**Background**

Builders of model gliders, small aeroplanes and helicopters need a strong actuator for control surfaces in thin wings and narrow fuselages. We want a digital metal-gear micro servo of the 12 mm class. It turns an arm to the angle that the receiver commands and holds it there against the air load.

**Goals**

- At 6 V: 0.25 N m at stall and 0.11 s per 60°. At 8.4 V: 0.34 N m at stall.
- Hold 0.8 kg steadily on a pushrod 10 mm from the axis.
- Travel 50° each way for pulses of 1,000 to 2,000 µs.
- Free play at the arm of no more than 1.5°.
- Arms in the box for one, two or four pushrods, with radii from 8 mm or less to at least 17 mm.
- Mass of no more than 15 g, without the loose arms and mounting screws.
- Factory cost of no more than 12 euros, at 60,000 a year.

**Constraints**

- It drops into a tray cut-out of 24.4 × 12.4 mm and is held by two 2 mm screws, 28.2 mm apart.
- There is 18 mm of room below the tray's upper face and 18 mm above it, arm and its screw included.
- The output must take the arms that customers own: 25-tooth spline, 4.9 mm across, with an M2.5 centre screw.
- The supply is 4.8 to 8.4 V from the receiver, which allows each servo 2 A.
- The lead ends in a three-way plug for 0.64 mm square pins at 2.54 mm pitch, with the supply in the middle.
- It works from -10 to +65 °C in a dry bay.

The designer's answer:

Heights count from the base, x runs along the case from its middle.

## What the pushrod asks of a 12 mm case

1. **Load cases.** The steady load is 0.8 kg × 9.81 × 10 mm = 0.08 N m. The worst case is a stall at 8.4 V with the pushrod in the innermost hole, at 7 mm: 0.34 N m / 7 mm = 49 N across the shaft.

2. **Motor: brushed, iron core, 10 × 8 × 11.8 mm.** It runs free at 23,500 rpm and stalls at 1.7 mN m on 6 V. A coreless or brushless motor would run cooler, but the cost aim decides against it. With 5 ohms in the circuit, the stall current at 8.4 V is 1.68 A at 20 °C, inside the receiver's 2 A.

3. **Ratio 249:1.** The output needs 545°/s, or 91 rpm, so the motor turns at 22,600 rpm, just under its free speed. At stall, 1.7 mN m × 249 = 0.42 N m, so the train must be at least 59 % efficient. I expect about 70 %.

## Four reductions on two axes

4. **Stacked gears.** Five axes in a row would need four centre distances of about 5.7 mm, or 23 mm before any wheel's radius is added. The case has 22 mm inside. So the gears are stacked on two axes, 5.8 mm apart: the output's own at x = -6.1, and a fixed 1.25 mm pin at x = -0.3. The motor stands at x = 5.3. The second gear runs loose on the output's shaft.

5. **Four stages, not three.** Three equal stages would need 6.3:1 each. With a 9-tooth pinion of module 0.2 that is a 57-tooth wheel, 11.4 mm across its pitch circle. The cut-out less two 1 mm walls leaves 10.4 mm. Four stages of 9:47, 11:47, 13:45 and 9:29 keep every wheel under 9.7 mm.

6. **A coarser last pair.** It carries 0.34 N m / 4.43 mm = 77 N, so it has module 0.3 and a 2.6 mm face. With a form factor of 0.31, the root stress is 77 / (2.6 × 0.3 × 0.31) = 320 MPa. The flanks see an estimated 1,700 MPa, which rules out brass and aluminium. The gears are case-hardening steel 16MnCr5, apart from the brass pinion that comes on the motor.

7. **Wheel and pinion in one piece.** A hob cutting the pinion would run into the wheel beneath it, and pressing two hobbed pieces together adds an operation and a joint that can slip. Metal injection moulding forms both at once, which also serves the cost aim. Bores are reamed to size before hardening.

8. **Free play.** Thinning of the teeth gives 0.40° at the last mesh, 0.16° at the third and 0.05° at the first two, seen at the arm. To keep the total under 1.5°, the bores have only 0.02 mm of play on their shafts.

## Holding a shaft that is pulled from above

9. **Ball bearing above, bronze bush below.** The arm's middle is 5 mm above the 5 × 8 × 2 mm bearing, and the bush lies 9.9 mm below it. With both forces pulling the same way, the bearing carries 49 × 14.9 / 9.9 + 77 × 6.3 / 9.9 = 123 N. A plain bush there, at a friction of 0.15, would lose 123 N × 0.15 × 2.5 mm = 0.046 N m, a seventh of the torque.

10. **Separate through shaft.** The output gear carries wheel, stop lug, journal and spline. A slim shaft moulded onto it could sag in sintering, so the shaft is a ground piece of 42CrMo4, pressed into a D-shaped socket.

11. **Angle sensed at the output itself.** The shaft's tip is pressed into the rotor of a potentiometer under the deck. A sensor on the gear pin would add the last mesh's play to the error. Flats at both ends of the shaft tie the sensor's zero to the stop lug.

12. **Stops at 90° each way.** They lie well outside the commanded 50° and inside the potentiometer's 220°.

## A case that sets the gear centres

13. **Three pieces, split at 5.5 and 16 mm.** The middle piece holds the gear deck, with gears above and motor and potentiometer below, so both sides stay open for assembly. A tub with a loose deck plate would have as many pieces and one more joint between bearings and walls.

14. **Glass-filled nylon, PA6-GF30.** The case pieces weigh an estimated 3.5 g. In aluminium they would weigh 7 g and take the servo past 15 g. Moulding also suits 60,000 a year and the cost aim, and the glass keeps the nylon stiff at 65 °C. Module 0.2 wants its centres within 0.02 mm, so the deck's bores, the bearing seat and the cover's pin hole are bored after moulding.

15. **Tabs at the upper seam.** The body under the tray is 16 mm deep. The tabs are 1.5 mm thick with 2.2 mm holes, 28.2 mm apart; 2 mm holes would leave the 2 mm screws no clearance.

## Current, command and lead

16. **One board under the motor.** It is 18 × 9.5 × 0.8 mm, in four layers, with controller, 3.3 V regulator and motor bridge. The motor's tags and the potentiometer's pins are soldered straight into it, so no wires run between them.

17. **Lead.** Three 1.2 mm cores leave through the end wall and run to a three-way plug, with the supply in the middle. A TPE grommet pinches them by 0.25 mm and is shut in by the case.

## Making

- Case pieces, grommet and arms (acetal): injection moulded.
- Four gears: metal injection moulded and case hardened; the output gear's journal is ground.
- Through shaft: cold headed, knurled, hardened, ground.
- Deck bush: turned from phosphor bronze, reamed.
- Control board: FR4, etched, placed and reflowed.
- Labels and insulating pad: die cut from PET film.
- Bought: motor with brass pinion, potentiometer, bearing, gear pin, screws, lead with plug.

## Assembly and service

1. Press the bush into the deck; glue in motor and potentiometer from below.
2. Fit the pin, then the greased first, second and third gears.
3. Press the shaft into the output gear, then lower both through second gear and bush into the potentiometer's rotor, which is backed from below.
4. Press the bearing into the top cover and slide the cover on.
5. Solder on the board with its lead; fit the grommet, then the bottom cover with its insulating pad.
6. Drive four 1.2 × 19 mm screws from below, crosswise; they reach 3.8 mm into the top cover.
7. Fit labels and horn screw; pack the arms and four mounting screws.

For service the arm and the end label, which crosses the lower seam, come off first; then the same four screws free both covers. The flats bring the sensor back to its zero.

## Check against the brief

- **Torque and speed at 6 V:** to be tested; the torque needs 59 % efficiency, and the speed needs 96 % of the motor's free speed, which leaves 4 % of its stall torque for the train's drag. That drag has to be worked out; if it is more, the motor must be faster.
- **0.34 N m at 8.4 V:** to be tested. At 70 % efficiency the stall would reach 1.7 × 1.4 × 249 × 0.7 = 0.41 N m, and the loads above would grow by a fifth.
- **0.8 kg steadily:** to be tested for heat. In proportion to the stall it takes 1.2 A × 0.08 / 0.25 = 0.38 A, or 0.7 W in the circuit.
- **Travel:** to be tested; the stops leave room for 50° each way, and the firmware scales pulses of 1,000 to 2,000 µs to it.
- **Free play:** to be tested; 0.6° from the teeth, an estimated 1.2° with the bores.
- **Arms:** met, 7 to 18.7 mm where 8 to 17 mm is asked, for one, two and four pushrods.
- **Mass:** to be tested on the scales; 14 g is specified, since my estimate by groups is 13 g, and the lead's wires add about 1 g.
- **Cut-out and room:** met; 24.1 × 12 mm over the end label in 24.4 × 12.4 mm, 16 mm below the tray face, 15.8 mm above it with arm and screw, of 18 mm each way.
- **Mounting screws:** met; the pitch is 28.2 mm, and the 2.2 mm holes leave a 2 mm screw 0.1 mm a side.
- **Spline and plug:** met; 25 teeth, 4.9 mm across, tapped M2.5, and three ways at 2.54 mm for 0.64 mm pins, with the supply in the middle.
- **Supply of 4.8 to 8.4 V:** not shown yet; the bridge is rated for 25 V and the plug for 12 V, but the regulator's input range has to be checked.
- **Current:** to be tested in a cold stall; it draws 1.68 A at 20 °C, but 1.68 / 0.88 = 1.9 A at -10 °C, where copper has 12 % less resistance. A reversal at full speed would draw more for a moment, up to nearly 2 × 1.9 = 3.8 A, and so miss the 2 A. The firmware therefore shorts the motor to a stop before driving it the other way, which leaves the 1.9 A of a stall; the time this costs is to be tested.
- **-10 to +65 °C:** to be tested.
- **Cost:** not costed, so the 12 euros aren't shown; parts and assembly have to be priced at 60,000 a year. The brushed motor, moulded case and one-piece gears serve it.

Weak spots:

- The bearing's 123 N is over its static rating of about 120 N, and a stall of 0.41 N m would take it well past that. At 6 V the load is 90 N. This stays open: the top cover needs a bearing with a higher rating.
- The gears' hard case is only 0.05 mm deep under the last pair's flank pressure; the depth it needs has to be worked out before release.
- The stop lug meets the nylon over 0.75 × 1 mm. A full 8.4 V stall there is 76 N, or about 100 MPa, so the firmware limits the command to 50° each way, 40° short of the stops. A sensor fault could still drive the lug there, so lug and stops need larger faces.
- The seams aren't sealed; the brief's dry bay doesn't ask for it.

And a hazard: there is no fuse or current sensor; the firmware cuts the drive back in a stall, but it can't stop a short on the board, which could set the lead alight. The board needs a fuse in its supply that carries the 1.9 A of a cold stall and opens before the lead overheats; its rating and room have to be worked out.

The model that follows doesn't yet have the stronger bearing, the larger stops or the fuse, the lack of which holds up its release for safety.

design.py (build123d, millimetres) builds the pieces and their assembly, and ends with product, the parts list, where each made piece names the folder of its shop programs. Its other words: bodies: what moves as one, the first standing still; joins: how the copies of a body hold; joints: a tree, each at 0 in the pose drawn; couples: gears, screws, belts and cables; cables: drawn only; order: each copy with the way it comes from, and how far; show: about six seconds of the product at work; beside: lies by the product; yearly: how many are made in a year; spec: the ratings, loads, sizes and flows of such a product; drives: what moves each axis; tools: tool points with their payload; tolerances: datums, sizes and fits that matter, by piece. Part 1 of 2:

FILE: design.py
"""Digital metal-gear micro servo, 12 mm class: 4.8 to 8.4 V, 0.25 N m and 0.11 s per 60 degrees at 6 V."""

import functools
import math

from build123d import *


# Case. Heights count from the base; its three pieces share this origin.
CASE_L, CASE_W, CASE_H = 24, 12, 26.3
CORNER_R, EDGE_R, SEAM_BREAK = 0.8, 0.4, 0.1
LOWER_SEAM, UPPER_SEAM = 5.5, 16
LOW_DECK, HIGH_DECK, TOWER_TOP = 21.4, 23.4, 25.2
TOWER_R, COVER_DRAFT = 5.9, 1.5
NOSE_X, NOSE_ANGLE, NOSE_R = 2.9, 20, 2
COLLAR_D, COLLAR_DRAFT, COLLAR_FOOT_R, SHAFT_HOLE_D = 10.1, 12, 0.3, 5.3
DIMPLE_D, DIMPLE_DEPTH, GATE_PIP_D, GATE_PIP_Z = 2.3, 0.3, 0.8, 0.15
WALL, TOWER_WALL, DRAFT, LEAD_IN, INSIDE_R = 1, 1.15, 0.5, 0.15, 0.3
MOULD_PLAY, CLOSE_PLAY, END_ROOM = 0.1, 0.03, 0.2  # a side at moulded faces, across machined bores, over pins and gears

# Labels and insulating pad
FILM = 0.1
LABEL_X, LABEL_L, LABEL_W, LABEL_R, LABEL_MARGIN = 7.3, 6.1, 9.2, 0.5, 0.3
OVAL_W, OVAL_H, OVAL_Z = 10.2, 6.7, 5.3
PAD_L, PAD_W, PAD_R, PAD_X = 13, 8, 1.5, 2.5

# Mounting tabs, for a cut-out of 24.4 x 12.4 and two 2 mm screws
TAB_SPAN, TAB_TIP_W, TAB_T, TAB_R = 32, 10.4, 1.5, 0.5
TAB_ROOT_R, TAB_EDGE_R = 0.3, 0.2
MOUNT_PITCH, MOUNT_HOLE_D, MOUNT_SLOT_W = 28.2, 2.2, 1

# Case screws
SCREW_PITCH_X, SCREW_PITCH_Y = 21.4, 9.4
SCREW_HEAD_D, SCREW_HEAD_H, RECESS_R, RECESS_DEPTH = 2, 0.78, 1.1, 0.8
SCREW_D, SCREW_L, SCREW_THREAD_L, SCREW_LEAD = 1.2, 19, 6, 0.4
SCREW_CLEAR_D, SCREW_PILOT_D, BOSS_R = 1.4, 1, 1.45

# Seams: a spigot locates the top cover, three lips the bottom cover
LIP_W, LIP_H, LIP_L, LIP_X, END_LIP_L = 0.4, 0.6, 12, -2.5, 5

# Lead and its way out
CORE_D, NOTCH_W, NOTCH_DEPTH = 1.2, 4.6, 1.8
GROMMET_X, GROMMET_FLANGE_W, GROMMET_FLANGE_T, LEAD_PINCH, GROMMET_SQUEEZE = -10.95, 6.2, 1.6, 0.25, 0.2
LEAD_Z = WALL + CORE_D / 2

# Gear train, involute, 249:1 in all: (module, teeth, profile shift, addendum, what comes off the teeth as backlash).
# The pinions are topped, to keep a tip land of 0.4 module; the last pair is shifted apart by 0.1, which thickens the output wheel's teeth.
MOTOR_PINION, FIRST_PINION = (0.2, 9, 0.4, 0.9, 0), (0.2, 11, 0.4, 0.9, 0)
SECOND_PINION, LAST_PINION = (0.2, 13, 0.4, 0.9, 0), (0.3, 9, 0.4, 0.9, 0)
WHEEL, THIRD_WHEEL, OUTPUT_WHEEL = (0.2, 47, -0.4, 1, 0.04), (0.2, 45, -0.4, 1, 0.04), (0.3, 29, -0.05, 0.95, 0.03)
PRESSURE_ANGLE, DEDENDUM, ROOT_FILLET = 20, 1.25, 0.38  # the last two in modules
OUTPUT_X = -6.1
PIN_X = OUTPUT_X + WHEEL[0] * (WHEEL[1] + FIRST_PINION[1]) / 2
MOTOR_X = PIN_X + WHEEL[0] * (WHEEL[1] + MOTOR_PINION[1]) / 2
FIRST_STAGE, SECOND_STAGE = WHEEL[1] / MOTOR_PINION[1], WHEEL[1] / FIRST_PINION[1]
THIRD_STAGE, LAST_STAGE = THIRD_WHEEL[1] / SECOND_PINION[1], OUTPUT_WHEEL[1] / LAST_PINION[1]

# Gear deck and the stacks on it. The gears on the pin have 0.2 of end play; the second gear has 0.25, and keeps 0.15 when the output is pushed down on its bush
DECK_UNDER, DECK_TOP, WELL_FLOOR, END_PLAY, WHEEL_ROOM_D = 15.2, 16.5, 16.1, 0.05, 10.1
PIN_PAD_TOP, THRUST_PAD_TOP, THRUST_PAD_D, THRUST_PAD_CUT = 16.25, 17.25, 5.8, 0.9
FIRST_L, SECOND_L, THIRD_L = 2, 2.35, 4.15
FIRST_FACE, SECOND_FACE, THIRD_FACE, OUTPUT_FACE = 0.7, 0.65, 1.2, 2.6
FIRST_Z, SECOND_Z = PIN_PAD_TOP + END_PLAY, THRUST_PAD_TOP + END_PLAY
THIRD_Z, OUTPUT_Z = FIRST_Z + FIRST_L + END_PLAY, SECOND_Z + SECOND_L + END_ROOM
NOSE_CEILING = THIRD_Z + THIRD_L + 2 * END_PLAY
PIN_D, PIN_L, PIN_Z, PIN_BOSS_D = 1.25, 10, 14.2, 2.8
STEM_D, RUNNING_PLAY, BORE_BREAK = 1.6, 0.02, 0.1  # the reamed bores of gears and bush run greased on ground steel
GEAR_BORE, SECOND_BORE = PIN_D + RUNNING_PLAY, STEM_D + RUNNING_PLAY
MOTOR_PINION_Z, MOTOR_PINION_L, MOTOR_PINION_BORE = 16.1, 1.7, 0.997

# Output: servo spline 25T, 4.9 mm, tapped M2.5
SPLINE_D, SPLINE_TEETH, SPLINE_DEPTH, SPLINE_ANGLE, SPLINE_TOP, SPLINE_CHAMFER = 4.9, 25, 0.38, 60, 29.2, 0.3
HORN_SCREW_D, HORN_SCREW_L, HORN_SCREW_PITCH, HORN_HEAD_D, HORN_HEAD_H, HORN_SCREW_TURN = 2.5, 4, 0.45, 4.5, 1.7, 25
SPLINE_BOTTOM, TAP_DRILL_D, TAP_DEPTH = 26.1, 2.05, 4.8
BEARING_BORE, BEARING_D, BEARING_W, BEARING_Z = 5, 8, 2, 23.7  # ball bearing MR85
JOURNAL_D, BEARING_SEAT_D, SEAT_ENTRY_D = 4.99, 7.96, 8.2  # the outer ring is pressed into the cover, the inner ring slides on its journal
OUTER_RING_BORE, RELIEF_D, BEARING_RELIEF, SHOULDER_D = 6.9, 7, 0.1, 5.8
STOP_LUG_D, STOP_LUG_ANGLE, STOP_TRAVEL = 9.7, 30, 90  # the lug meets its stops at 90 degrees each way
STOP_SECTOR = 360 - 2 * STOP_TRAVEL - STOP_LUG_ANGLE

# Bronze bush in the deck: the output's lower bearing, its thrust seat and the potentiometer's pilot
BUSH_D, BUSH_L, BUSH_FLANGE_D, BUSH_FLANGE_T, BUSH_CONE_D = 3, 2.5, 4, 0.5, 1.7
BUSH_SEAT_D, BUSH_RECESS_D, BUSH_BOSS_D, BUSH_PILOT_L = 2.97, 4.2, 5, 0.5
BUSH_Z, BUSH_SEAT_Z = WELL_FLOOR - BUSH_L, WELL_FLOOR - BUSH_FLANGE_T

# Through shaft. Each of its two flats is given by its distance from the axis; both face the stop lug
SHAFT_Z, SHAFT_POINT_D, SHAFT_POINT_L, TIP_FLAT, OUTPUT_END_PLAY = 11.1, 0.6, 0.5, 0.35, 0.1
SHAFT_HEAD_D, SHAFT_HEAD_L, HEAD_FLAT, KNURL_GRIP = 2.7, 2.6, 1.1, 0.07  # the knurled head is drawn plain, at its size over the knurl
SHAFT_CONE_L, NECK_L, NECK_R = 0.95, 0.3, 1
SOCKET_DEPTH = NECK_L + SHAFT_CONE_L + SHAFT_HEAD_L

# Motor, 10 x 8 x 11.8 can
MOTOR_D, MOTOR_FLATS, MOTOR_L, MOTOR_EDGE_R = 10, 8, 11.8, 0.4
MOTOR_BOSS_D, MOTOR_PILOT_L, MOTOR_REAR_L, MOTOR_SHAFT_D, MOTOR_SHAFT_L = 4, 0.6, 1, 1, 3.3
MOTOR_TAG_PITCH, MOTOR_TAG_W, MOTOR_TAG_T, MOTOR_TAG_L = 7.2, 1.6, 0.2, 1.5
ARMATURE_D, ARMATURE_L, AIR_GAP = 6.2, 8, 0.2
RIB_W, MOTOR_RIB_L, MOTOR_RIB_PITCH = 0.8, 4, 3.2

# Potentiometer, 5 kilohms, with a D-hole in its rotor and three long pins
POT_W, POT_H, POT_R, POT_FRONT_R = 8.4, 3.2, 2.5, 0.5
POT_RIB_L, POT_RIB_PITCH, POT_RIB_XS = 3.7, 2.4, (-1.2, 3.2)
ROTOR_SETBACK, ROTOR_FLOAT, ROTOR_GRIP = 0.75, 0.15, 0.02  # the rotor floats along its axis by more than the output's end play
POT_TAG_PITCH, POT_TAG_W, POT_TAG_T, POT_TAG_DROP, POT_PIN_W = 1.7, 1, 0.3, 2.6, 0.4
POT_Z = BUSH_Z + BUSH_PILOT_L

# Control board
SUPPLY_VOLTS, MOTOR_OHMS = 6, 5  # 1.2 A at stall
BOARD_L, BOARD_W, BOARD_T, BOARD_R = 18, 9.5, 0.8, 1
BOARD_Z = DECK_UNDER - MOTOR_L - BOARD_T  # it lies against the motor's end cap and the shoulders of the potentiometer's pins
BOARD_BOSS_HOLE, TAG_SLOT_L, TAG_SLOT_W = 4.2, 2, 0.6
LEAD_PAD_X, LEAD_PAD_PITCH, LEAD_HOLE_D = -7.7, 1.5, 0.7
SENSOR_PAD_X, SENSOR_HOLE_D = 0, 0.8
LEDGE_XS, LEDGE_REACH = (-6.5, -1.5, MOTOR_X), 0.6

# Receiver plug, three sockets at 2.54 mm pitch for 0.64 mm square pins
PLUG_L, PLUG_W, PLUG_T, PLUG_KEY, PLUG_PITCH, PLUG_WALL = 14, 7.9, 2.7, 0.5, 2.54, 0.45
WINDOW_X, WINDOW_L, LATCH_L, LATCH_W, SOCKET_W, HEADER_PIN = 9.3, 1.8, 2, 1.1, 1.7, 0.64
PLUG_AT, PLUG_TURN = (-21, -31.6), -90

# Horns: (arms, width at the root, width at the tip, radii of the holes, their diameter)
HORN_HUB_D, HORN_HUB_H, HORN_ARM_T, HORN_BORE, HORN_SEAT_D = 7.6, 3.9, 1.6, 2.7, 4.8
HORN_REACH = 10  # where the load is rated
HORN_SOCKET_DEPTH, HORN_SEAT_DEPTH = 2.6, 0.4
HORN_GRIP, HORN_CREST, HORN_MOUTH = 0.03, 0.1, 0.4  # the socket's flanks are tight by this on the diameter, its crests topped, its mouth chamfered
SINGLE_HORN = (1, HORN_HUB_D, 5.5, (9.7, 12.7, 15.7, 18.7), 1.4)
DOUBLE_HORN = (2, HORN_HUB_D, 4.8, (7, 9.5, 12, 14.5), 1)
CROSS_HORN = (4, 5.2, 5, (7, 9.5), 1)
MOUNT_SCREW_D, MOUNT_SCREW_L, MOUNT_HEAD_D, MOUNT_HEAD_H = 2, 8, 3.3, 1.6
MOUNT_FLANGE_D, MOUNT_FLANGE_T = 4, 0.5

LYING = (LEAD_Z, LEAD_Z, LEAD_Z)
LEAD_WAY = [(-CASE_L / 2 + WALL, 0, 180, LYING), (-16, 0, 180, (0.65, 1.2, 1.4)), (-22, 0.4, 172, (0.8, 1.4, 1.5)),
            (-32, 2, 180, LYING), (-41, -7, 270, LYING), (-31, -18, 335, LYING)]

DOUBLE_AT, CROSS_AT, SINGLE_AT, MOUNT_SCREWS_AT = ((-17.8, 23), 108), ((-5.5, 30.5), 60), ((-6.6, 41.8), 177), ((-0.5, 12.5), 188)
MOUNT_SCREW_STEP = 5

SCREW_PLACES = [(sx * SCREW_PITCH_X / 2, sy * SCREW_PITCH_Y / 2) for sx in (-1, 1) for sy in (-1, 1)]
ON_BASE = (Align.CENTER, Align.CENTER, Align.MIN)
HANGING = (Align.CENTER, Align.CENTER, Align.MAX)


def level(z):
    return Plane.XY.offset(z)


def lean(height, angle=DRAFT):
    """How far a drafted wall moves in over that height."""
    return height * math.tan(math.radians(angle))


def edges_at(shape, z):
    """The edges that lie flat at that height."""
    return ShapeList(e for e in shape.edges() if all(abs(e.position_at(t).Z - z) < 1e-4 for t in (0, 0.5, 1)))


def rims_at(shape, z, diameter):
    """The circles of that diameter at that height."""
    return [e for e in edges_at(shape, z).filter_by(GeomType.CIRCLE) if abs(2 * e.radius - diameter) < 0.01]


def drafted(outline, start, end, angle=DRAFT):
    """The outline at height start, carried to height end with its sides leaning in."""
    prisms = []
    for face in outline.faces():
        with BuildPart() as prism:
            extrude(level(start) * face, abs(end - start), dir=(0, 0, end - start))
            draft([f for f in prism.faces() if abs(f.normal_at().Z) < 0.5], Plane(origin=(0, 0, start), z_dir=(0, 0, end - start)), angle)
        prisms.append(prism.solid())
    return Part(prisms)


def rectangles(length, width, *places, radius=0.0):
    with BuildSketch() as sketch:
        with Locations(*places):
            RectangleRounded(length, width, radius) if radius else Rectangle(length, width)
    return sketch.sketch


def circles(diameter, *places):
    with BuildSketch() as sketch:
        with Locations(*places):
            Circle(diameter / 2)
    return sketch.sketch


def flatted(diameter, across, x=0.0):
    """A circle with two flats, which face along X."""
    with BuildSketch() as sketch:
        with Locations((x, 0)):
            Circle(diameter / 2)
            Rectangle(across, 2 * diameter, mode=Mode.INTERSECT)
    return sketch.sketch


def dee(diameter, flat):
    """A circle with one flat, which faces +X at that distance from its centre."""
    with BuildSketch() as sketch:
        Circle(diameter / 2)
        split(bisect_by=Plane.YZ.offset(flat), keep=Keep.BOTTOM)
    return sketch.sketch


def tip_d(gear):
    module, teeth, shift, addendum, _ = gear
    return module * (teeth + 2 * addendum + 2 * shift)


def root_d(gear):
    module, teeth, shift, *_ = gear
    return module * (teeth - 2 * DEDENDUM + 2 * shift)


@functools.cache
def gear_outline(gear):
    """Involute teeth with rounded roots, one of them on +X."""
    module, teeth, shift, _, backlash = gear
    alpha = math.radians(PRESSURE_ANGLE)
    pitch_r, tip_r, root_r = module * teeth / 2, tip_d(gear) / 2, root_d(gear) / 2
    base_r = pitch_r * math.cos(alpha)
    thickness = module * (math.pi / 2 + 2 * shift * math.tan(alpha)) - backlash

    def flank(r, side, tooth):
        roll = math.acos(min(base_r / r, 1))
        half = thickness / (2 * pitch_r) + math.tan(alpha) - alpha - math.tan(roll) + roll
        angle = 2 * math.pi * tooth / teeth + side * half
        return r * math.cos(angle), r * math.sin(angle)

    start_r = max(base_r, root_r + module / 2)
    radii = [start_r + (k / 4) ** 1.5 * (tip_r - start_r) for k in range(5)]
    with BuildSketch() as outline:
        with BuildLine():
            for tooth in range(teeth):
                for side in (-1, 1):
                    Line(flank(root_r, side, tooth), flank(start_r, side, tooth))
                    Spline(*(flank(r, side, tooth) for r in radii))
                RadiusArc(flank(tip_r, -1, tooth), flank(tip_r, 1, tooth), -tip_r)
                RadiusArc(flank(root_r, 1, tooth), flank(root_r, -1, tooth + 1), -root_r)
        make_face()
        fillet([v for v in outline.vertices() if math.hypot(v.X, v.Y) < root_r + 1e-4], ROOT_FILLET * module)
    return outline.sketch


# ---------------------------------------------------------------- case

def case_outline():
    return rectangles(CASE_L, CASE_W, (0, 0), radius=CORNER_R)


def corner_patches(radius):
    """The four corners of the case, each rounded about its screw."""
    return rectangles(4 * radius, 4 * radius, *[(x + math.copysign(radius, x), y + math.copysign(radius, y)) for x, y in SCREW_PLACES], radius=radius)


def room_outline(inset=0.0):
    """The inside of the case, between its walls and screw bosses."""
    with BuildSketch() as outline:
        Rectangle(CASE_L - 2 * (WALL + inset), CASE_W - 2 * (WALL + inset))
        add(corner_patches(BOSS_R + inset), mode=Mode.SUBTRACT)
    return outline.sketch


def room(start, end, angle=DRAFT):
    """The room that a core forms from a seam to a floor or ceiling, rounded there."""
    with BuildPart() as core:
        add(drafted(room_outline(), start, end, angle))
        fillet(edges_at(core, end), INSIDE_R)
    return core.part


def lip_outline(play=0.0):
    """Two long lips and one at the far end, on the inner half of the wall."""
    inner_x, inner_y, width = CASE_L / 2 - WALL + LIP_W / 2, CASE_W / 2 - WALL + LIP_W / 2, LIP_W + 2 * play
    with BuildSketch() as outline:
        add(rectangles(LIP_L + 2 * play, width, (LIP_X, -inner_y), (LIP_X, inner_y)))
        add(rectangles(width, END_LIP_L + 2 * play, (inner_x, 0)))
    return outline.sketch


def tower_outline(inset=0.0):
    """A circle about the output, drawn out to a blunt nose over the gear pin."""
    slant, radius, nose_x = math.radians(NOSE_ANGLE), TOWER_R - inset, NOSE_X - inset
    x, y = OUTPUT_X + radius * math.sin(slant), radius * math.cos(slant)
    nose_y = y - (nose_x - x) * math.tan(slant)
    with BuildSketch() as outline:
        with BuildLine():
            ThreePointArc((x, y), (OUTPUT_X - radius, 0), (x, -y))
            Polyline((x, -y), (nose_x, -nose_y), (nose_x, nose_y), (x, y))
        make_face()
        fillet(outline.vertices().group_by(Axis.X)[-1], NOSE_R - inset)
    return outline.sketch


def tab_outline():
    root_x = CASE_L / 2 - CORNER_R
    half = [(TAB_SPAN / 2, -TAB_TIP_W / 2), (TAB_SPAN / 2, TAB_TIP_W / 2), (root_x, CASE_W / 2), (-root_x, CASE_W / 2)]
    with BuildSketch() as outline:
        Polygon(*half, *[(-x, -y) for x, y in half], align=None)
        fillet([v for v in outline.vertices() if abs(v.X) > CASE_L / 2], TAB_R)
    return outline.sketch


def keyhole_outline():
    with BuildSketch() as outline:
        add(circles(MOUNT_HOLE_D, (-MOUNT_PITCH / 2, 0), (MOUNT_PITCH / 2, 0)))
        add(rectangles(TAB_SPAN - MOUNT_PITCH, MOUNT_SLOT_W, (-TAB_SPAN / 2, 0), (TAB_SPAN / 2, 0)))
    return outline.sketch


def sector(diameter, angle):
    """A slice of a circle, even about +X."""
    with BuildSketch() as outline:
        Circle(diameter / 2)
        Polygon((0, 0), *[(2 * diameter * math.cos(a), 2 * diameter * math.sin(a)) for a in map(math.radians, (-angle / 2, angle / 2))], align=None, mode=Mode.INTERSECT)
    return outline.sketch


def stop_track():
    """The room in which the output gear's lug swings; its two ends are the stops."""
    with BuildPart() as track:
        add(drafted(circles(WHEEL_ROOM_D, (OUTPUT_X, 0)), UPPER_SEAM, BEARING_Z + BEARING_RELIEF))
        extrude(level(NOSE_CEILING) * Pos(OUTPUT_X, 0) * sector(2 * CASE_W, STOP_SECTOR), CASE_H - NOSE_CEILING, mode=Mode.SUBTRACT)
    return track.part


def motor_room_outline():
    return flatted(MOTOR_D + 2 * MOULD_PLAY, MOTOR_FLATS, MOTOR_X)


def nose_pocket_outline():
    """Coring of the nose, round the bearing's wall and the pin's boss."""
    with BuildSketch() as outline:
        add(tower_outline(TOWER_WALL + 2 * END_PLAY))
        add(circles(BEARING_D + 2 * RIB_W, (OUTPUT_X, 0)), mode=Mode.SUBTRACT)
        add(circles(PIN_BOSS_D - EDGE_R, (PIN_X, 0)), mode=Mode.SUBTRACT)
        fillet([v for v in outline.vertices() if v.X < PIN_X], EDGE_R)
    return outline.sketch


def tower_on(deck_z, rounded_at):
    """The tower on a wide slab whose top is that deck, its foot or its top rounded."""
    with BuildPart() as tower:
        with Locations((0, 0, UPPER_SEAM)):
            Box(2 * CASE_L, 2 * CASE_W, deck_z - UPPER_SEAM, align=ON_BASE)
        add(drafted(tower_outline(), LOW_DECK - WALL, TOWER_TOP, COVER_DRAFT))
        fillet([e for e in edges_at(tower, rounded_at) if abs(e.center().Y) < CASE_W / 2 and abs(e.center().X) < CASE_L], EDGE_R)
    return tower.part


def make_top_cover(stock=0.0):
    """stock is what the mould leaves a side in the bearing seat and the pin's hole, which are then bored."""
    seat_r, pin_d, seat_top = BEARING_SEAT_D / 2 - stock, PIN_D - 2 * stock, BEARING_Z + BEARING_W - 3 * stock
    tab_top = UPPER_SEAM + TAB_T
    with BuildPart() as cover:
        # Two decks with the tower between them, which runs into the walls
        add(tower_on(HIGH_DECK, HIGH_DECK))
        split(bisect_by=Plane.YZ.offset(OUTPUT_X), keep=Keep.BOTTOM)
        add(tower_on(LOW_DECK, LOW_DECK))
        add(drafted(case_outline(), UPPER_SEAM, CASE_H, COVER_DRAFT), mode=Mode.INTERSECT)
        for deck_z in (LOW_DECK, HIGH_DECK):
            fillet([e for e in edges_at(cover, deck_z) if abs(e.center().X) > CASE_L / 2 - WALL], EDGE_R)
        add(tower_on(TOWER_TOP - WALL, TOWER_TOP), mode=Mode.INTERSECT)
        # Collar over the bearing
        add(drafted(circles(COLLAR_D, (OUTPUT_X, 0)), TOWER_TOP, CASE_H, COLLAR_DRAFT))
        fillet(edges_at(cover, CASE_H), EDGE_R)
        fillet(rims_at(cover, TOWER_TOP, COLLAR_D), COLLAR_FOOT_R)
        # Mounting tabs
        with BuildPart() as tabs:
            add(drafted(tab_outline(), UPPER_SEAM, tab_top, COVER_DRAFT))
            fillet(edges_at(tabs, tab_top), TAB_EDGE_R)
        fillet([e for e in edges_at(cover, tab_top) if abs(e.center().Y) < 1 and abs(e.center().X) < MOUNT_PITCH / 2], TAB_ROOT_R)
        extrude(level(UPPER_SEAM) * keyhole_outline(), TAB_T, mode=Mode.SUBTRACT)
        # Label recess
        extrude(level(LOW_DECK) * rectangles(LABEL_L + 2 * LABEL_MARGIN, LABEL_W + 2 * LABEL_MARGIN, (LABEL_X, 0), radius=LABEL_R), -FILM, mode=Mode.SUBTRACT)
        # Gear room
        add(room(UPPER_SEAM, LOW_DECK - WALL, COVER_DRAFT), mode=Mode.SUBTRACT)
        add(room(UPPER_SEAM, HIGH_DECK - WALL, COVER_DRAFT).split(Plane.YZ.offset(OUTPUT_X - WALL), Keep.BOTTOM), mode=Mode.SUBTRACT)
        add(drafted(tower_outline(TOWER_WALL), LOW_DECK - WALL, NOSE_CEILING, COVER_DRAFT), mode=Mode.SUBTRACT)
        add(drafted(nose_pocket_outline(), NOSE_CEILING, TOWER_TOP - WALL), mode=Mode.SUBTRACT)
        add(stop_track(), mode=Mode.SUBTRACT)
        # Bearing seat, with a free way past the stops and a lead-in all round; its floor bears on the outer ring only
        with Locations((OUTPUT_X, 0, NOSE_CEILING)):
            Cylinder(SEAT_ENTRY_D / 2, BEARING_Z + BEARING_RELIEF - NOSE_CEILING, align=ON_BASE, mode=Mode.SUBTRACT)
            Cylinder(seat_r, seat_top - NOSE_CEILING, align=ON_BASE, mode=Mode.SUBTRACT)
            Cylinder(RELIEF_D / 2, seat_top + BEARING_RELIEF - NOSE_CEILING, align=ON_BASE, mode=Mode.SUBTRACT)
            Cylinder(SHAFT_HOLE_D / 2, CASE_H, align=ON_BASE, mode=Mode.SUBTRACT)
        with Locations((OUTPUT_X, 0, BEARING_Z + BEARING_RELIEF)):
            Cone(SEAT_ENTRY_D / 2, seat_r, 2 * (SEAT_ENTRY_D / 2 - seat_r), align=ON_BASE, mode=Mode.SUBTRACT)
        # Blind holes for the gear pin and the case screws
        extrude(level(NOSE_CEILING) * circles(pin_d, (PIN_X, 0)), PIN_Z + PIN_L + END_ROOM - NOSE_CEILING, mode=Mode.SUBTRACT)
        for deck_z, places in ((HIGH_DECK, SCREW_PLACES[:2]), (LOW_DECK, SCREW_PLACES[2:])):
            extrude(level(UPPER_SEAM) * circles(SCREW_PILOT_D, *places), deck_z - WALL - UPPER_SEAM, mode=Mode.SUBTRACT)
        chamfer(rims_at(cover, NOSE_CEILING, pin_d), LEAD_IN + stock)
        chamfer(rims_at(cover, UPPER_SEAM, SCREW_PILOT_D), LEAD_IN)
    return cover.part


def make_middle_case(stock=0.0):
    """stock is what the mould leaves a side in the deck's three bores, which set the gears' centres and are then bored."""
    seat_d, pin_d, pilot_d = BUSH_SEAT_D - 2 * stock, PIN_D - 2 * stock, MOTOR_BOSS_D + CLOSE_PLAY - 2 * stock
    inner_x, inner_y = CASE_L / 2 - WALL, CASE_W / 2 - WALL
    motor_flat = MOTOR_FLATS / 2 + MOULD_PLAY
    pot_side = POT_W / 2 + MOULD_PLAY
    with BuildPart() as case:
        add(drafted(case_outline(), LOWER_SEAM, UPPER_SEAM))
        chamfer(edges_at(case, UPPER_SEAM), SEAM_BREAK)
        # Gear deck, which is the top cover's spigot, with a well for the first wheel
        add(drafted(room_outline(MOULD_PLAY), UPPER_SEAM, DECK_TOP, 4 * DRAFT))
        add(drafted(circles(WHEEL_ROOM_D, (PIN_X, 0)), WELL_FLOOR, DECK_TOP, -4 * DRAFT), mode=Mode.SUBTRACT)
        extrude(level(WELL_FLOOR) * rectangles(THRUST_PAD_D, THRUST_PAD_D, (OUTPUT_X + THRUST_PAD_CUT + THRUST_PAD_D / 2, 0)), DECK_TOP - WELL_FLOOR, mode=Mode.SUBTRACT)
        # Room for motor and potentiometer; the long walls are scalloped for the can
        add(room(LOWER_SEAM, DECK_UNDER), mode=Mode.SUBTRACT)
        add(drafted(motor_room_outline(), DECK_UNDER, LOWER_SEAM, -DRAFT), mode=Mode.SUBTRACT)
        add(drafted(lip_outline(), LOWER_SEAM, LOWER_SEAM - LIP_H, 6 * DRAFT))
        # Ribs that key the motor's flats
        rib_l = inner_x - MOTOR_X - motor_flat + WALL / 2
        add(drafted(rectangles(RIB_W, 2 * inner_y + WALL, (MOTOR_X - motor_flat - RIB_W / 2, 0)), DECK_UNDER, DECK_UNDER - MOTOR_RIB_L))
        add(drafted(rectangles(rib_l, RIB_W, *[(MOTOR_X + motor_flat + rib_l / 2, s * MOTOR_RIB_PITCH / 2) for s in (-1, 1)]), DECK_UNDER, DECK_UNDER - MOTOR_RIB_L))
        # Ribs that key the potentiometer, which the bush centres
        add(drafted(rectangles(RIB_W, WALL, *[(OUTPUT_X + x, s * (pot_side + WALL / 2)) for x in POT_RIB_XS for s in (-1, 1)]), DECK_UNDER, DECK_UNDER - POT_RIB_L))
        add(drafted(rectangles(WALL, RIB_W, *[(OUTPUT_X - pot_side - WALL / 2, s * POT_RIB_PITCH / 2) for s in (-1, 1)]), DECK_UNDER, DECK_UNDER - POT_RIB_L))
        # Bosses under the bush and the gear pin; pads under the first and second gear, the latter cut back for the first wheel
        add(drafted(circles(BUSH_BOSS_D, (OUTPUT_X, 0)), DECK_UNDER, POT_Z))
        add(drafted(circles(PIN_BOSS_D, (PIN_X, 0)), DECK_UNDER, PIN_Z - RIB_W))
        extrude(level(WELL_FLOOR) * circles(PIN_BOSS_D, (PIN_X, 0)), PIN_PAD_TOP - WELL_FLOOR)
        add(drafted(circles(THRUST_PAD_D, (OUTPUT_X, 0)), DECK_TOP, THRUST_PAD_TOP).split(Plane.YZ.offset(OUTPUT_X + THRUST_PAD_CUT), Keep.BOTTOM))
        # Bores for the bush and its flange, motor pilot, gear pin and case screws
        extrude(level(POT_Z) * circles(seat_d, (OUTPUT_X, 0)), SECOND_Z - POT_Z, mode=Mode.SUBTRACT)
        extrude(level(BUSH_SEAT_Z + stock) * circles(BUSH_RECESS_D - 2 * stock, (OUTPUT_X, 0)), SECOND_Z - BUSH_SEAT_Z, mode=Mode.SUBTRACT)
        extrude(level(DECK_UNDER) * circles(pilot_d, (MOTOR_X, 0)), DECK_TOP - DECK_UNDER, mode=Mode.SUBTRACT)
        extrude(level(PIN_Z) * circles(pin_d, (PIN_X, 0)), FIRST_Z - PIN_Z, mode=Mode.SUBTRACT)
        extrude(level(LOWER_SEAM) * circles(SCREW_CLEAR_D, *SCREW_PLACES), UPPER_SEAM - LOWER_SEAM, mode=Mode.SUBTRACT)
        chamfer(rims_at(case, PIN_PAD_TOP, pin_d) + rims_at(case, DECK_UNDER, pilot_d), LEAD_IN + stock)
        chamfer(rims_at(case, BUSH_SEAT_Z + stock, seat_d), LEAD_IN + 2 * stock)
    return case.part


def make_deck_bush():
    """Pressed into the deck down to its flange, whose cone takes a push on the output; its lower end centres the potentiometer"""
    with BuildPart() as bush:
        Cylinder(BUSH_D / 2, BUSH_L, align=ON_BASE)
        with Locations((0, 0, BUSH_L)):
            Cylinder(BUSH_FLANGE_D / 2, BUSH_FLANGE_T, align=HANGING)
            CounterSinkHole(GEAR_BORE / 2, BUSH_CONE_D / 2, counter_sink_angle=90)
        chamfer(rims_at(bush, 0, BUSH_D), LEAD_IN)
    return bush.part


def notch_outline():
    return rectangles(2 * NOTCH_DEPTH, NOTCH_W, (-CASE_L / 2, 0))


def bottom_cover_room():
    """Room for the board, with rebates for the lips and scallops for the motor"""
    with BuildPart() as core:
        add(room(LOWER_SEAM, WALL))
        add(drafted(lip_outline(MOULD_PLAY), LOWER_SEAM, LOWER_SEAM - LIP_H - END_ROOM))
        add(drafted(motor_room_outline(), DECK_UNDER - MOTOR_L - END_ROOM, LOWER_SEAM, -DRAFT))
    return core.part


def make_bottom_cover():
    with BuildPart() as cover:
        add(drafted(case_outline(), LOWER_SEAM, 0))
        fillet(edges_at(cover, 0), EDGE_R)
        chamfer(edges_at(cover, LOWER_SEAM), SEAM_BREAK)
        add(drafted(corner_patches(RECESS_R), RECESS_DEPTH, 0, -4 * DRAFT), mode=Mode.SUBTRACT)
        # The gate's pip lies in a dimple
        Cone(DIMPLE_D / 2, DIMPLE_D / 2 - DIMPLE_DEPTH, DIMPLE_DEPTH, align=ON_BASE, mode=Mode.SUBTRACT)
        add(drafted(circles(GATE_PIP_D, (0, 0)), DIMPLE_DEPTH, GATE_PIP_Z, COLLAR_DRAFT))
        add(bottom_cover_room(), mode=Mode.SUBTRACT)
        # Six ledges close under the board; through it, the last two keep the motor in its pilot
        add(drafted(rectangles(RIB_W, 2 * LEDGE_REACH, *[(x, s * (CASE_W / 2 - WALL)) for x in LEDGE_XS for s in (-1, 1)]), WALL, BOARD_Z - MOULD_PLAY))
        # Notch for the lead, through the end wall and into the floor
        add(drafted(notch_outline(), LOWER_SEAM, 0, -DRAFT), mode=Mode.SUBTRACT)
        extrude(circles(SCREW_CLEAR_D, *SCREW_PLACES), LOWER_SEAM, mode=Mode.SUBTRACT)
    return cover.part


def make_grommet():
    """Fills the notch above the lead; the middle case presses it down, and it pinches the lead on the floor."""
    top = LOWER_SEAM + GROMMET_SQUEEZE
    with BuildPart() as grommet:
        add(drafted(rectangles(GROMMET_FLANGE_T, GROMMET_FLANGE_W, (GROMMET_X + GROMMET_FLANGE_T / 2, 0)), WALL, top))
        chamfer(edges_at(grommet, WALL).sort_by(Axis.X)[0], INSIDE_R)
        add(drafted(rectangles(2 * WALL, NOTCH_W, (GROMMET_X + END_PLAY, 0)), WALL + CORE_D, top))
        with Locations((GROMMET_X, 0, WALL)):
            Box(CASE_W, 3 * CORE_D + END_PLAY, CORE_D - LEAD_PINCH, align=ON_BASE, mode=Mode.SUBTRACT)
    return grommet.part


def make_top_label():
    with BuildPart() as label:
        extrude(rectangles(LABEL_L, LABEL_W, (0, 0), radius=LABEL_R), FILM)
    return label.part


def make_oval_label():
    with BuildPart() as label:
        with BuildSketch():
            Ellipse(OVAL_H / 2, OVAL_W / 2)
        extrude(amount=FILM)
    return label.part


def make_insulating_pad():
    """Lies under the board's solder joints"""
    with BuildPart() as pad:
        extrude(rectangles(PAD_L, PAD_W, (0, 0), radius=PAD_R), FILM)
    return pad.part


# ---------------------------------------------------------------- gears

def compound(wheel, pinion, face, length, bore):
    """A wheel and the pinion above it, in one piece."""
    with BuildPart() as gear:
        extrude(gear_outline(wheel), face)
        extrude(gear_outline(pinion), length)
        extrude(circles(bore, (0, 0)), length, mode=Mode.SUBTRACT)
        chamfer(rims_at(gear, 0, bore), LEAD_IN)
        chamfer(rims_at(gear, length, bore), BORE_BREAK)
    return gear.part


def make_compound_gear():
    """The first gear, which the motor drives."""
    return compound(WHEEL, FIRST_PINION, FIRST_FACE, FIRST_L, GEAR_BORE)


def make_second_gear():
    return compound(WHEEL, SECOND_PINION, SECOND_FACE, SECOND_L, SECOND_BORE)


def make_third_gear():
    return compound(THIRD_WHEEL, LAST_PINION, THIRD_FACE, THIRD_L, GEAR_BORE)


def make_motor_pinion():
    """Cut from brass. It comes on the motor, whose maker presses it on 0.3 % tight, to a gauged height"""
    with BuildPart() as part:
        extrude(gear_outline(MOTOR_PINION), MOTOR_PINION_L)
        extrude(circles(MOTOR_PINION_BORE, (0, 0)), MOTOR_PINION_L, mode=Mode.SUBTRACT)
        chamfer(rims_at(part, 0, MOTOR_PINION_BORE), BORE_BREAK)
    return part.part


def spline_outline(tip_r, root_r):
    """Servo spline: 25 vees in a circle."""
    half = lean(2 * (tip_r - root_r), SPLINE_ANGLE / 2)
    with BuildSketch() as outline:
        Circle(tip_r)
        with PolarLocations(0, SPLINE_TEETH):
            Polygon((root_r, 0), (2 * tip_r - root_r, -half), (2 * tip_r - root_r, half), align=None, mode=Mode.SUBTRACT)
    return outline.sketch


def make_output_gear(stock=0.0):
    """Wheel, stop lug, journal and spline in one piece of blue-passivated steel; z counts from the wheel's underside. With stock it is the moulded blank."""
    shoulder, foot, top = BEARING_Z - OUTPUT_Z, SPLINE_BOTTOM - OUTPUT_Z, SPLINE_TOP - OUTPUT_Z
    with BuildPart() as gear:
        # Spline, chamfered at its tip
        Cylinder(SPLINE_D / 2, top, align=ON_BASE)
        chamfer(edges_at(gear, top), SPLINE_CHAMFER)
        extrude(spline_outline(SPLINE_D / 2, SPLINE_D / 2 - SPLINE_DEPTH), top, mode=Mode.INTERSECT)
        Cylinder(SPLINE_D / 2, foot, align=ON_BASE)
        # Journal, with its lead-in, and shoulder for the inner ring
        Cylinder(JOURNAL_D / 2 + stock, shoulder + BEARING_W, align=ON_BASE)
        with Locations((0, 0, shoulder + BEARING_W)):
            Cone(JOURNAL_D / 2, SPLINE_D / 2, SPLINE_CHAMFER, align=ON_BASE)
        Cylinder(SHOULDER_D / 2, shoulder, align=ON_BASE)
        # Wheel, and the stop lug in place of three teeth that never mesh
        extrude(gear_outline(OUTPUT_WHEEL), OUTPUT_FACE)
        extrude(sector(STOP_LUG_D, STOP_LUG_ANGLE), shoulder - BEARING_RELIEF)
        # Socket for the through shaft: its flat clocks the shaft to the lug, its floor sets the depth
        extrude(dee(SHAFT_HEAD_D - KNURL_GRIP, HEAD_FLAT), SOCKET_DEPTH, mode=Mode.SUBTRACT)
        Cone(SHAFT_HEAD_D / 2 + LEAD_IN, HEAD_FLAT - LEAD_IN, SHAFT_HEAD_D / 2 - HEAD_FLAT + 2 * LEAD_IN, align=ON_BASE, mode=Mode.SUBTRACT)
        # Bore, tapped from above for the horn screw
        extrude(circles(TAP_DRILL_D - 2 * stock, (0, 0)), top, mode=Mode.SUBTRACT)
        if not stock:
            extrude(level(top) * circles(HORN_SCREW_D, (0, 0)), -TAP_DEPTH, mode=Mode.SUBTRACT)
    return gear.part


def through_shaft_profile(stock=0.0):
    """(radius, z) from the tip up: point, journal, thrust cone, stem, neck and head; stock is left on journal and stem for grinding."""
    journal_r, stem_r, head_r = PIN_D / 2, STEM_D / 2, SHAFT_HEAD_D / 2
    cone = WELL_FLOOR - (BUSH_CONE_D - PIN_D) / 2 + OUTPUT_END_PLAY - SHAFT_Z
    neck, top = OUTPUT_Z + NECK_L - SHAFT_Z, OUTPUT_Z + SOCKET_DEPTH - SHAFT_Z
    return [(0, 0), (SHAFT_POINT_D / 2, 0), (journal_r + stock, SHAFT_POINT_L), (journal_r + stock, cone), (stem_r + stock, cone + stem_r - journal_r),
            (stem_r + stock, neck), (head_r, neck + SHAFT_CONE_L), (head_r, top - 2 * LEAD_IN), (head_r - LEAD_IN, top), (0, top)]


def make_through_shaft():
    """Its knurled head is pressed into the output gear, the second gear runs on its stem, and its tip is pressed into the potentiometer's rotor"""
    with BuildPart() as shaft:
        with BuildSketch(Plane.XZ) as profile:
            Polygon(*through_shaft_profile(), align=None)
            fillet(profile.vertices().sort_by_distance((STEM_D / 2, OUTPUT_Z + NECK_L - SHAFT_Z))[0], NECK_R)
        revolve(axis=Axis.Z)
        split(bisect_by=Plane.YZ.offset(HEAD_FLAT), keep=Keep.BOTTOM)
        extrude(rectangles(PIN_D, 2 * PIN_D, (TIP_FLAT + PIN_D / 2, 0)), BUSH_Z - SHAFT_Z, mode=Mode.SUBTRACT)
    return shaft.part


# ---------------------------------------------------------------- horns

def horn(arms, root_w, tip_w, holes, hole_d):
    """Arms with pushrod holes on a splined hub; it lies on its outer face."""
    reach, slant = holes[-1], math.asin((root_w - tip_w) / 2 / holes[-1])
    flank = [(x + w / 2 * math.sin(slant), w / 2 * math.cos(slant)) for x, w in ((reach, tip_w), (0, root_w))]
    socket_r, vee_r = SPLINE_D / 2 + CLOSE_PLAY, SPLINE_D / 2 - SPLINE_DEPTH
    with BuildSketch() as arm:
        Polygon(*flank, *[(x, -y) for x, y in flank[::-1]], align=None)
        add(circles(tip_w, (reach, 0)))
        add(circles(hole_d, *[(x, 0) for x in holes]), mode=Mode.SUBTRACT)
    with BuildPart() as part:
        with BuildSketch():
            with PolarLocations(0, arms):
                add(arm.sketch)
            Circle(HORN_HUB_D / 2)
        extrude(amount=HORN_ARM_T)
        add(drafted(circles(HORN_HUB_D, (0, 0)), HORN_ARM_T, HORN_HUB_H, COVER_DRAFT))
        # Servo spline 25T, 4.9 mm, as a push fit: tight on the flanks, free at crests and roots
        with BuildSketch(level(HORN_HUB_H)):
            add(spline_outline(socket_r, vee_r - HORN_GRIP / 2))
            Circle(vee_r + HORN_CREST)
        extrude(amount=-HORN_SOCKET_DEPTH, mode=Mode.SUBTRACT)
        with Locations((0, 0, HORN_HUB_H)):
            Cone(vee_r, socket_r + LEAD_IN, HORN_MOUTH, align=HANGING, mode=Mode.SUBTRACT)
        Cylinder(HORN_SEAT_D / 2, HORN_SEAT_DEPTH, align=ON_BASE, mode=Mode.SUBTRACT)
        Cylinder(HORN_BORE / 2, HORN_HUB_H, align=ON_BASE, mode=Mode.SUBTRACT)
    return part.part


def make_single_horn():
    return horn(*SINGLE_HORN)


def make_double_horn():
    return horn(*DOUBLE_HORN)


def make_cross_horn():
    return horn(*CROSS_HORN)


# ---------------------------------------------------------------- electrics

def make_control_board():
    """The bare board"""
    with BuildPart() as board:
        with BuildSketch():
            RectangleRounded(BOARD_L, BOARD_W, BOARD_R)
            add(circles(BOARD_BOSS_HOLE, (MOTOR_X, 0)), mode=Mode.SUBTRACT)
            add(circles(LEAD_HOLE_D, *[(LEAD_PAD_X, k * LEAD_PAD_PITCH) for k in (-1, 0, 1)]), mode=Mode.SUBTRACT)
            add(circles(SENSOR_HOLE_D, *[(SENSOR_PAD_X, k * POT_TAG_PITCH) for k in (-1, 0, 1)]), mode=Mode.SUBTRACT)
            with Locations(*[(MOTOR_X, s * MOTOR_TAG_PITCH / 2) for s in (-1, 1)]):
                SlotOverall(TAG_SLOT_L, TAG_SLOT_W, mode=Mode.SUBTRACT)
        extrude(amount=BOARD_T)
    return board.part


def make_motor():
    """Can, end cap and two tags; z counts from the front face"""
    with BuildPart() as motor:
        extrude(flatted(MOTOR_D, MOTOR_FLATS), -MOTOR_L)
        fillet(edges_at(motor, 0), MOTOR_EDGE_R)
        extrude(level(MOTOR_PILOT_L) * circles(MOTOR_BOSS_D, (0, 0)), -MOTOR_PILOT_L - MOTOR_L - MOTOR_REAR_L)
        extrude(level(-MOTOR_L) * rectangles(MOTOR_TAG_W, MOTOR_TAG_T, (0, -MOTOR_TAG_PITCH / 2), (0, MOTOR_TAG_PITCH / 2)), -MOTOR_TAG_L)
        extrude(level(MOTOR_PILOT_L) * circles(MOTOR_SHAFT_D + CLOSE_PLAY, (0, 0)), -MOTOR_PILOT_L - MOTOR_L - END_PLAY, mode=Mode.SUBTRACT)
        with Locations((0, 0, -MOTOR_L / 2)):
            Cylinder(ARMATURE_D / 2 + AIR_GAP, ARMATURE_L + 2 * END_PLAY, mode=Mode.SUBTRACT)
    return motor.part


def make_motor_rotor():
    with BuildPart() as rotor:
        extrude(level(MOTOR_SHAFT_L) * circles(MOTOR_SHAFT_D, (0, 0)), -MOTOR_SHAFT_L - MOTOR_L)
        chamfer(edges_at(rotor, MOTOR_SHAFT_L), LEAD_IN)
        with Locations((0, 0, -MOTOR_L / 2)):
            Cylinder(ARMATURE_D / 2, ARMATURE_L)
    return rotor.part


def make_potentiometer():
    """Body with a pilot bore and three long, shouldered pins; z counts from its upper face"""
    pin_x, shoulder, tip = SENSOR_PAD_X - OUTPUT_X, BOARD_Z + BOARD_T - POT_Z, BOARD_Z + BOARD_T - MOTOR_TAG_L - POT_Z
    ways = [k * POT_TAG_PITCH for k in (-1, 0, 1)]
    with BuildPart() as pot:
        with BuildSketch() as body:
            Rectangle(POT_W, POT_W)
            fillet(body.vertices().group_by(Axis.X)[0], POT_R)
            fillet(body.vertices().group_by(Axis.X)[-1], POT_FRONT_R)
        extrude(amount=-POT_H)
        extrude(level(-POT_TAG_DROP) * rectangles(pin_x - POT_W / 2, POT_TAG_W, *[((pin_x + POT_W / 2) / 2, y) for y in ways]), -POT_TAG_T)
        extrude(level(-POT_TAG_DROP) * rectangles(POT_TAG_T, POT_TAG_W, *[(pin_x, y) for y in ways]), shoulder + POT_TAG_DROP)
        extrude(level(shoulder) * rectangles(POT_TAG_T, POT_PIN_W, *[(pin_x, y) for y in ways]), tip - shoulder)
        chamfer(edges_at(pot, tip), BORE_BREAK)
        extrude(circles(BUSH_D + CLOSE_PLAY, (0, 0)), -POT_H, mode=Mode.SUBTRACT)
        chamfer(rims_at(pot, 0, BUSH_D + CLOSE_PLAY), BORE_BREAK)
        with Locations((0, 0, -POT_H / 2)):
            Cylinder(POT_W / 2 - WALL, WALL + 2 * ROTOR_FLOAT, mode=Mode.SUBTRACT)
    return pot.part


def make_potentiometer_rotor():
    """Its D-hole has a funnel for the shaft's point, and grips the shaft without play"""
    with BuildPart() as rotor:
        extrude(level(-ROTOR_SETBACK) * circles(BUSH_D - CLOSE_PLAY, (0, 0)), ROTOR_SETBACK - POT_H)
        with Locations((0, 0, -POT_H / 2)):
            Cylinder(POT_W / 2 - WALL - AIR_GAP, WALL)
        extrude(dee(PIN_D - ROTOR_GRIP, TIP_FLAT - ROTOR_GRIP / 2), -POT_H, mode=Mode.SUBTRACT)
        with Locations((0, 0, -ROTOR_SETBACK)):
            Cone(SHAFT_POINT_D / 2, PIN_D / 2 + LEAD_IN, SHAFT_POINT_L, align=HANGING, mode=Mode.SUBTRACT)
    return rotor.part

def make_plug():
    """Housing, keyed by two chamfers, with a window and a latch over each socket; the cores enter at x = 0."""
    ways = [k * PLUG_PITCH for k in (-1, 0, 1)]
    with BuildPart() as plug:
        Box(PLUG_L, PLUG_W, PLUG_T, align=(Align.MIN, Align.CENTER, Align.MIN))
        chamfer(edges_at(plug, 0).filter_by(Axis.X), PLUG_KEY)
        with Locations(*[(0, y, PLUG_T / 2) for y in ways]):
            Box(2 * (PLUG_L - PLUG_WALL), SOCKET_W, SOCKET_W, mode=Mode.SUBTRACT)
            Box(2 * PLUG_L, 1.5 * HEADER_PIN, 1.5 * HEADER_PIN, mode=Mode.SUBTRACT)
        with BuildSketch(level(PLUG_T)):
            add(rectangles(WINDOW_L + LATCH_L, SOCKET_W, *[(WINDOW_X - LATCH_L / 2, y) for y in ways]))
            add(rectangles(LATCH_L, LATCH_W, *[(WINDOW_X - (WINDOW_L + LATCH_L) / 2, y) for y in ways]), mode=Mode.SUBTRACT)
        extrude(amount=-PLUG_T / 2, mode=Mode.SUBTRACT)
    return plug.part


def make_plug_contact():
    """Crimp barrel and socket, in the plug's coordinates."""
    length = PLUG_L - PLUG_WALL - WALL
    with BuildPart() as contact:
        with Locations((WALL, 0, PLUG_T / 2)):
            Box(length, SOCKET_W, SOCKET_W, align=(Align.MIN, Align.CENTER, Align.CENTER))
        extrude(Plane.YZ * circles(CORE_D + END_PLAY, (0, PLUG_T / 2)), PLUG_L / 2, mode=Mode.SUBTRACT)
        extrude(Plane.YZ.offset(PLUG_L / 2 + WALL) * rectangles(HEADER_PIN, 2 * HEADER_PIN, (0, PLUG_T / 2)), PLUG_L, mode=Mode.SUBTRACT)
    return contact.part


# ---------------------------------------------------------------- standard parts

def ring(outside, bore):
    with BuildPart() as part:
        Cylinder(outside / 2, BEARING_W, align=ON_BASE)
        Cylinder(bore / 2, BEARING_W, align=ON_BASE, mode=Mode.SUBTRACT)
        chamfer(part.edges().filter_by(GeomType.CIRCLE), 2 * END_PLAY)
    return part.part


def make_bearing_inner():
    return ring(OUTER_RING_BORE - END_PLAY, BEARING_BORE)


def make_bearing_outer():
    return ring(BEARING_D, OUTER_RING_BORE)


def make_gear_pin():
    with BuildPart() as pin:
        Cylinder(PIN_D / 2, PIN_L, align=ON_BASE)
        chamfer(pin.edges().filter_by(GeomType.CIRCLE), PIN_D / 10)
    return pin.part


def cross_recess(top, span):
    """Two tapering wings and the cone between them."""
    with BuildPart() as recess:
        for plane in (Plane.XZ, Plane.YZ):
            with BuildSketch(plane):
                Polygon((-span / 2, top), (-span / 6, top - span / 2), (span / 6, top - span / 2), (span / 2, top), align=None)
            extrude(amount=span / 9, both=True)
        with Locations((0, 0, top)):
            Cone(span / 12, span / 3, span / 2, align=HANGING)
    return recess.part


def pan_screw(d, length, head_d, head_h, point=0.25):
    """Pan head with a cross recess; the origin lies under the head. point is the share of the radius that the tip loses."""
    r, head_r = d / 2, head_d / 2
    with BuildPart() as screw:
        with BuildSketch(Plane.XZ):
            with BuildLine():
                Polyline((0, head_h), (0, -length), ((1 - point) * r, -length), (r, 2 * point * r - length), (r, 0), (0.84 * head_r, 0))
                ThreePointArc((0.84 * head_r, 0), (0.96 * head_r, 0.08 * head_h), (head_r, 0.25 * head_h))
                Line((head_r, 0.25 * head_h), (0.9 * head_r, 0.75 * head_h))
                ThreePointArc((0.9 * head_r, 0.75 * head_h), (0.65 * head_r, 0.91 * head_h), (0.35 * head_r, head_h))
                Line((0.35 * head_r, head_h), (0, head_h))
            make_face()
        revolve(axis=Axis.Z)
        add(cross_recess(head_h, 0.62 * head_d), mode=Mode.SUBTRACT)
    return screw.part


def make_mounting_screw():
    with BuildPart() as screw:
        add(pan_screw(MOUNT_SCREW_D, MOUNT_SCREW_L, MOUNT_HEAD_D, MOUNT_HEAD_H, point=0.9))
        extrude(circles(MOUNT_FLANGE_D, (0, 0)), MOUNT_FLANGE_T)
    return screw.part


def make_horn_screw():
    return pan_screw(HORN_SCREW_D, HORN_SCREW_L, HORN_HEAD_D, HORN_HEAD_H)


def make_case_screw():
    return pan_screw(SCREW_D, SCREW_L, SCREW_HEAD_D, SCREW_HEAD_H)


PLUG_PLACE = Location((*PLUG_AT, 0), (0, 0, PLUG_TURN))
MOUNT_SCREW_TILT = math.atan((MOUNT_FLANGE_D - MOUNT_SCREW_D) / 2 / (MOUNT_SCREW_L - 0.9 * MOUNT_SCREW_D))
MOUNT_SCREW_LYING = Location((0, 0, MOUNT_FLANGE_D / 2 * math.cos(MOUNT_SCREW_TILT)), (math.degrees(MOUNT_SCREW_TILT) - 90, 0, 0))

if __name__ == "__main__":
    case_screw, plug_contact, mounting_screw = make_case_screw(), make_plug_contact(), make_mounting_screw()
    assembly = Compound(children=[
        Location((0, 0, 0)) * make_middle_case(),  # Middle case-1
        Location((0, 0, 0)) * make_top_cover(),  # Top cover-1
        Location((0, 0, 0)) * make_bottom_cover(),  # Bottom cover-1
        Location((0, 0, 0)) * make_grommet(),  # Grommet-1
        Location((OUTPUT_X, 0, BUSH_Z)) * make_deck_bush(),  # Deck bush-1
        *[Location((x, y, RECESS_DEPTH), (180, 0, 0)) * case_screw for x, y in SCREW_PLACES],  # Case screw
        Location((LABEL_X, 0, LOW_DECK - FILM)) * make_top_label(),  # Top label-1
        Location((CASE_L / 2, 0, OVAL_Z), (0, 90, 0)) * make_oval_label(),  # Oval label-1
        Location((PAD_X, 0, WALL)) * make_insulating_pad(),  # Insulating pad-1
        Location((MOTOR_X, 0, DECK_UNDER)) * make_motor(),  # Motor-1
        Location((MOTOR_X, 0, DECK_UNDER)) * make_motor_rotor(),  # Motor rotor-1
        Location((MOTOR_X, 0, MOTOR_PINION_Z), (0, 0, 180)) * make_motor_pinion(),  # Motor pinion-1
        Location((PIN_X, 0, PIN_Z)) * make_gear_pin(),  # Gear pin-1
        Location((PIN_X, 0, FIRST_Z), (0, 0, 180)) * make_compound_gear(),  # Compound gear-1
        Location((OUTPUT_X, 0, SECOND_Z), (0, 0, 180)) * make_second_gear(),  # Second gear-1
        Location((PIN_X, 0, THIRD_Z), (0, 0, 180)) * make_third_gear(),  # Third gear-1
        Location((OUTPUT_X, 0, OUTPUT_Z), (0, 0, 180)) * make_output_gear(),  # Output gear-1
        Location((OUTPUT_X, 0, SHAFT_Z), (0, 0, 180)) * make_through_shaft(),  # Through shaft-1
        Location((OUTPUT_X, 0, BEARING_Z)) * make_bearing_inner(),  # Bearing inner ring-1
        Location((OUTPUT_X, 0, BEARING_Z)) * make_bearing_outer(),  # Bearing outer ring-1
        Location((OUTPUT_X, 0, SPLINE_TOP), (0, 0, HORN_SCREW_TURN)) * make_horn_screw(),  # Horn screw-1
        Location((OUTPUT_X, 0, POT_Z)) * make_potentiometer(),  # Potentiometer-1
        Location((OUTPUT_X, 0, POT_Z), (0, 0, 180)) * make_potentiometer_rotor(),  # Potentiometer rotor-1
        Location((0, 0, BOARD_Z)) * make_control_board(),  # Control board-1
        PLUG_PLACE * make_plug(),  # Plug-1
        *[PLUG_PLACE * Location((0, k * PLUG_PITCH, 0)) * plug_contact for k in (-1, 0, 1)],  # Plug contact
        Location(*DOUBLE_AT) * make_double_horn(),  # Double horn-1
        Location(*SINGLE_AT) * make_single_horn(),  # Single horn-1
        Location(*CROSS_AT) * make_cross_horn(),  # Cross horn-1
        *[Location(*MOUNT_SCREWS_AT) * place * MOUNT_SCREW_LYING * mounting_screw for place in GridLocations(MOUNT_SCREW_STEP, 0, 4, 1)],  # Mounting screw
    ])

UP, DOWN = [0, 0, 1], [0, 0, -1]
CASE_RESIN, CASE_BLACK = "PA6-GF30", "#2c2b2e plastic"
GEAR_STEEL, SHAFT_STEEL = "case-hardening steel 16MnCr5", "alloy steel 42CrMo4"
BUSH_BRONZE, HORN_RESIN = "phosphor bronze", "acetal (POM)"
LOOSE_PARTS = ["Single horn-1", "Double horn-1", "Cross horn-1", *(f"Mounting screw-{k}" for k in (1, 2, 3, 4))]
MOTOR_UNIT = "brushed iron-core DC motor 10 x 8 x 11.8, 6 V, 23500 rpm, 1.2 A and 1.7 mN m at stall, with brass pinion fitted, module 0.2, 9 teeth"
POT_UNIT = "potentiometer 5k linear, 8.4 mm, 220 degrees, rotor with D-hole, long solder pins"
BEARING_UNIT = "ball bearing MR85, 5 x 8 x 2, greased"
PLUG_UNIT = "servo plug for supply and signal, 3 poles at 2.54 mm, crimped, 12 V DC 3 A"


def hinge(name, x, z, **more):
    return {"name": name, "type": "hinge", "on": "case", "moves": name, "at": [x, 0, z], "axis": UP, **more}


def lead_core(k, colour):
    """Core k (-1 signal, 0 supply, 1 ground), from its pad under the board to its contact in the plug."""
    way = [([LEAD_PAD_X, k * LEAD_PAD_PITCH, BOARD_Z - CORE_D / 2], [-1, 0, 0])]
    for x, y, heading, heights in LEAD_WAY:
        dx, dy = math.cos(math.radians(heading)), math.sin(math.radians(heading))
        way.append(([x + k * CORE_D * dy, y - k * CORE_D * dx, heights[k + 1]], [dx, dy, 0]))
    for depth in (0, PLUG_L / 4):
        crimp = PLUG_PLACE * Location((depth, -k * PLUG_PITCH, PLUG_T / 2))
        way.append((list(crimp.position), list(crimp.x_axis.direction)))
    return {"d": CORE_D, "finish": colour, "through": [["case", at, direction] for at, direction in way]}


product = {
    "name": "Digital metal-gear micro servo",
    "yearly": 60000,
    "pieces": {
        "Top cover": {"folder": "top_cover", "material": CASE_RESIN, "finish": CASE_BLACK},
        "Middle case": {"folder": "middle_case", "material": CASE_RESIN, "finish": CASE_BLACK},
        "Bottom cover": {"folder": "bottom_cover", "material": CASE_RESIN, "finish": CASE_BLACK},
        "Grommet": {"folder": "grommet", "material": "TPE", "finish": "black rubber"},
        "Top label": {"folder": "top_label", "material": "PET", "finish": "#d9d7d9 plastic"},
        "Oval label": {"folder": "oval_label", "material": "PET", "finish": "#eee4e6 plastic"},
        "Insulating pad": {"folder": "insulating_pad", "material": "PET", "finish": "#d9a441 plastic"},
        "Deck bush": {"folder": "deck_bush", "material": BUSH_BRONZE, "finish": "bronze"},
        "Compound gear": {"folder": "compound_gear", "material": GEAR_STEEL, "finish": "steel"},
        "Second gear": {"folder": "second_gear", "material": GEAR_STEEL, "finish": "steel"},
        "Third gear": {"folder": "third_gear", "material": GEAR_STEEL, "finish": "steel"},
        "Single horn": {"folder": "single_horn", "material": HORN_RESIN, "finish": "white plastic"},
        "Double horn": {"folder": "double_horn", "material": HORN_RESIN, "finish": "white plastic"},
        "Cross horn": {"folder": "cross_horn", "material": HORN_RESIN, "finish": "white plastic"},
        "Output gear": {"folder": "output_gear", "material": GEAR_STEEL, "finish": "#6f8ca6 zinc steel",
                        "threads": [{"male": False, "d": HORN_SCREW_D, "pitch": HORN_SCREW_PITCH, "from": [0, 0, SPLINE_TOP - OUTPUT_Z], "to": [0, 0, SPLINE_TOP - OUTPUT_Z - TAP_DEPTH]}]},
        "Through shaft": {"folder": "through_shaft", "material": SHAFT_STEEL, "finish": "steel"},
        "Control board": {"folder": "control_board", "material": "FR4", "finish": "green"},
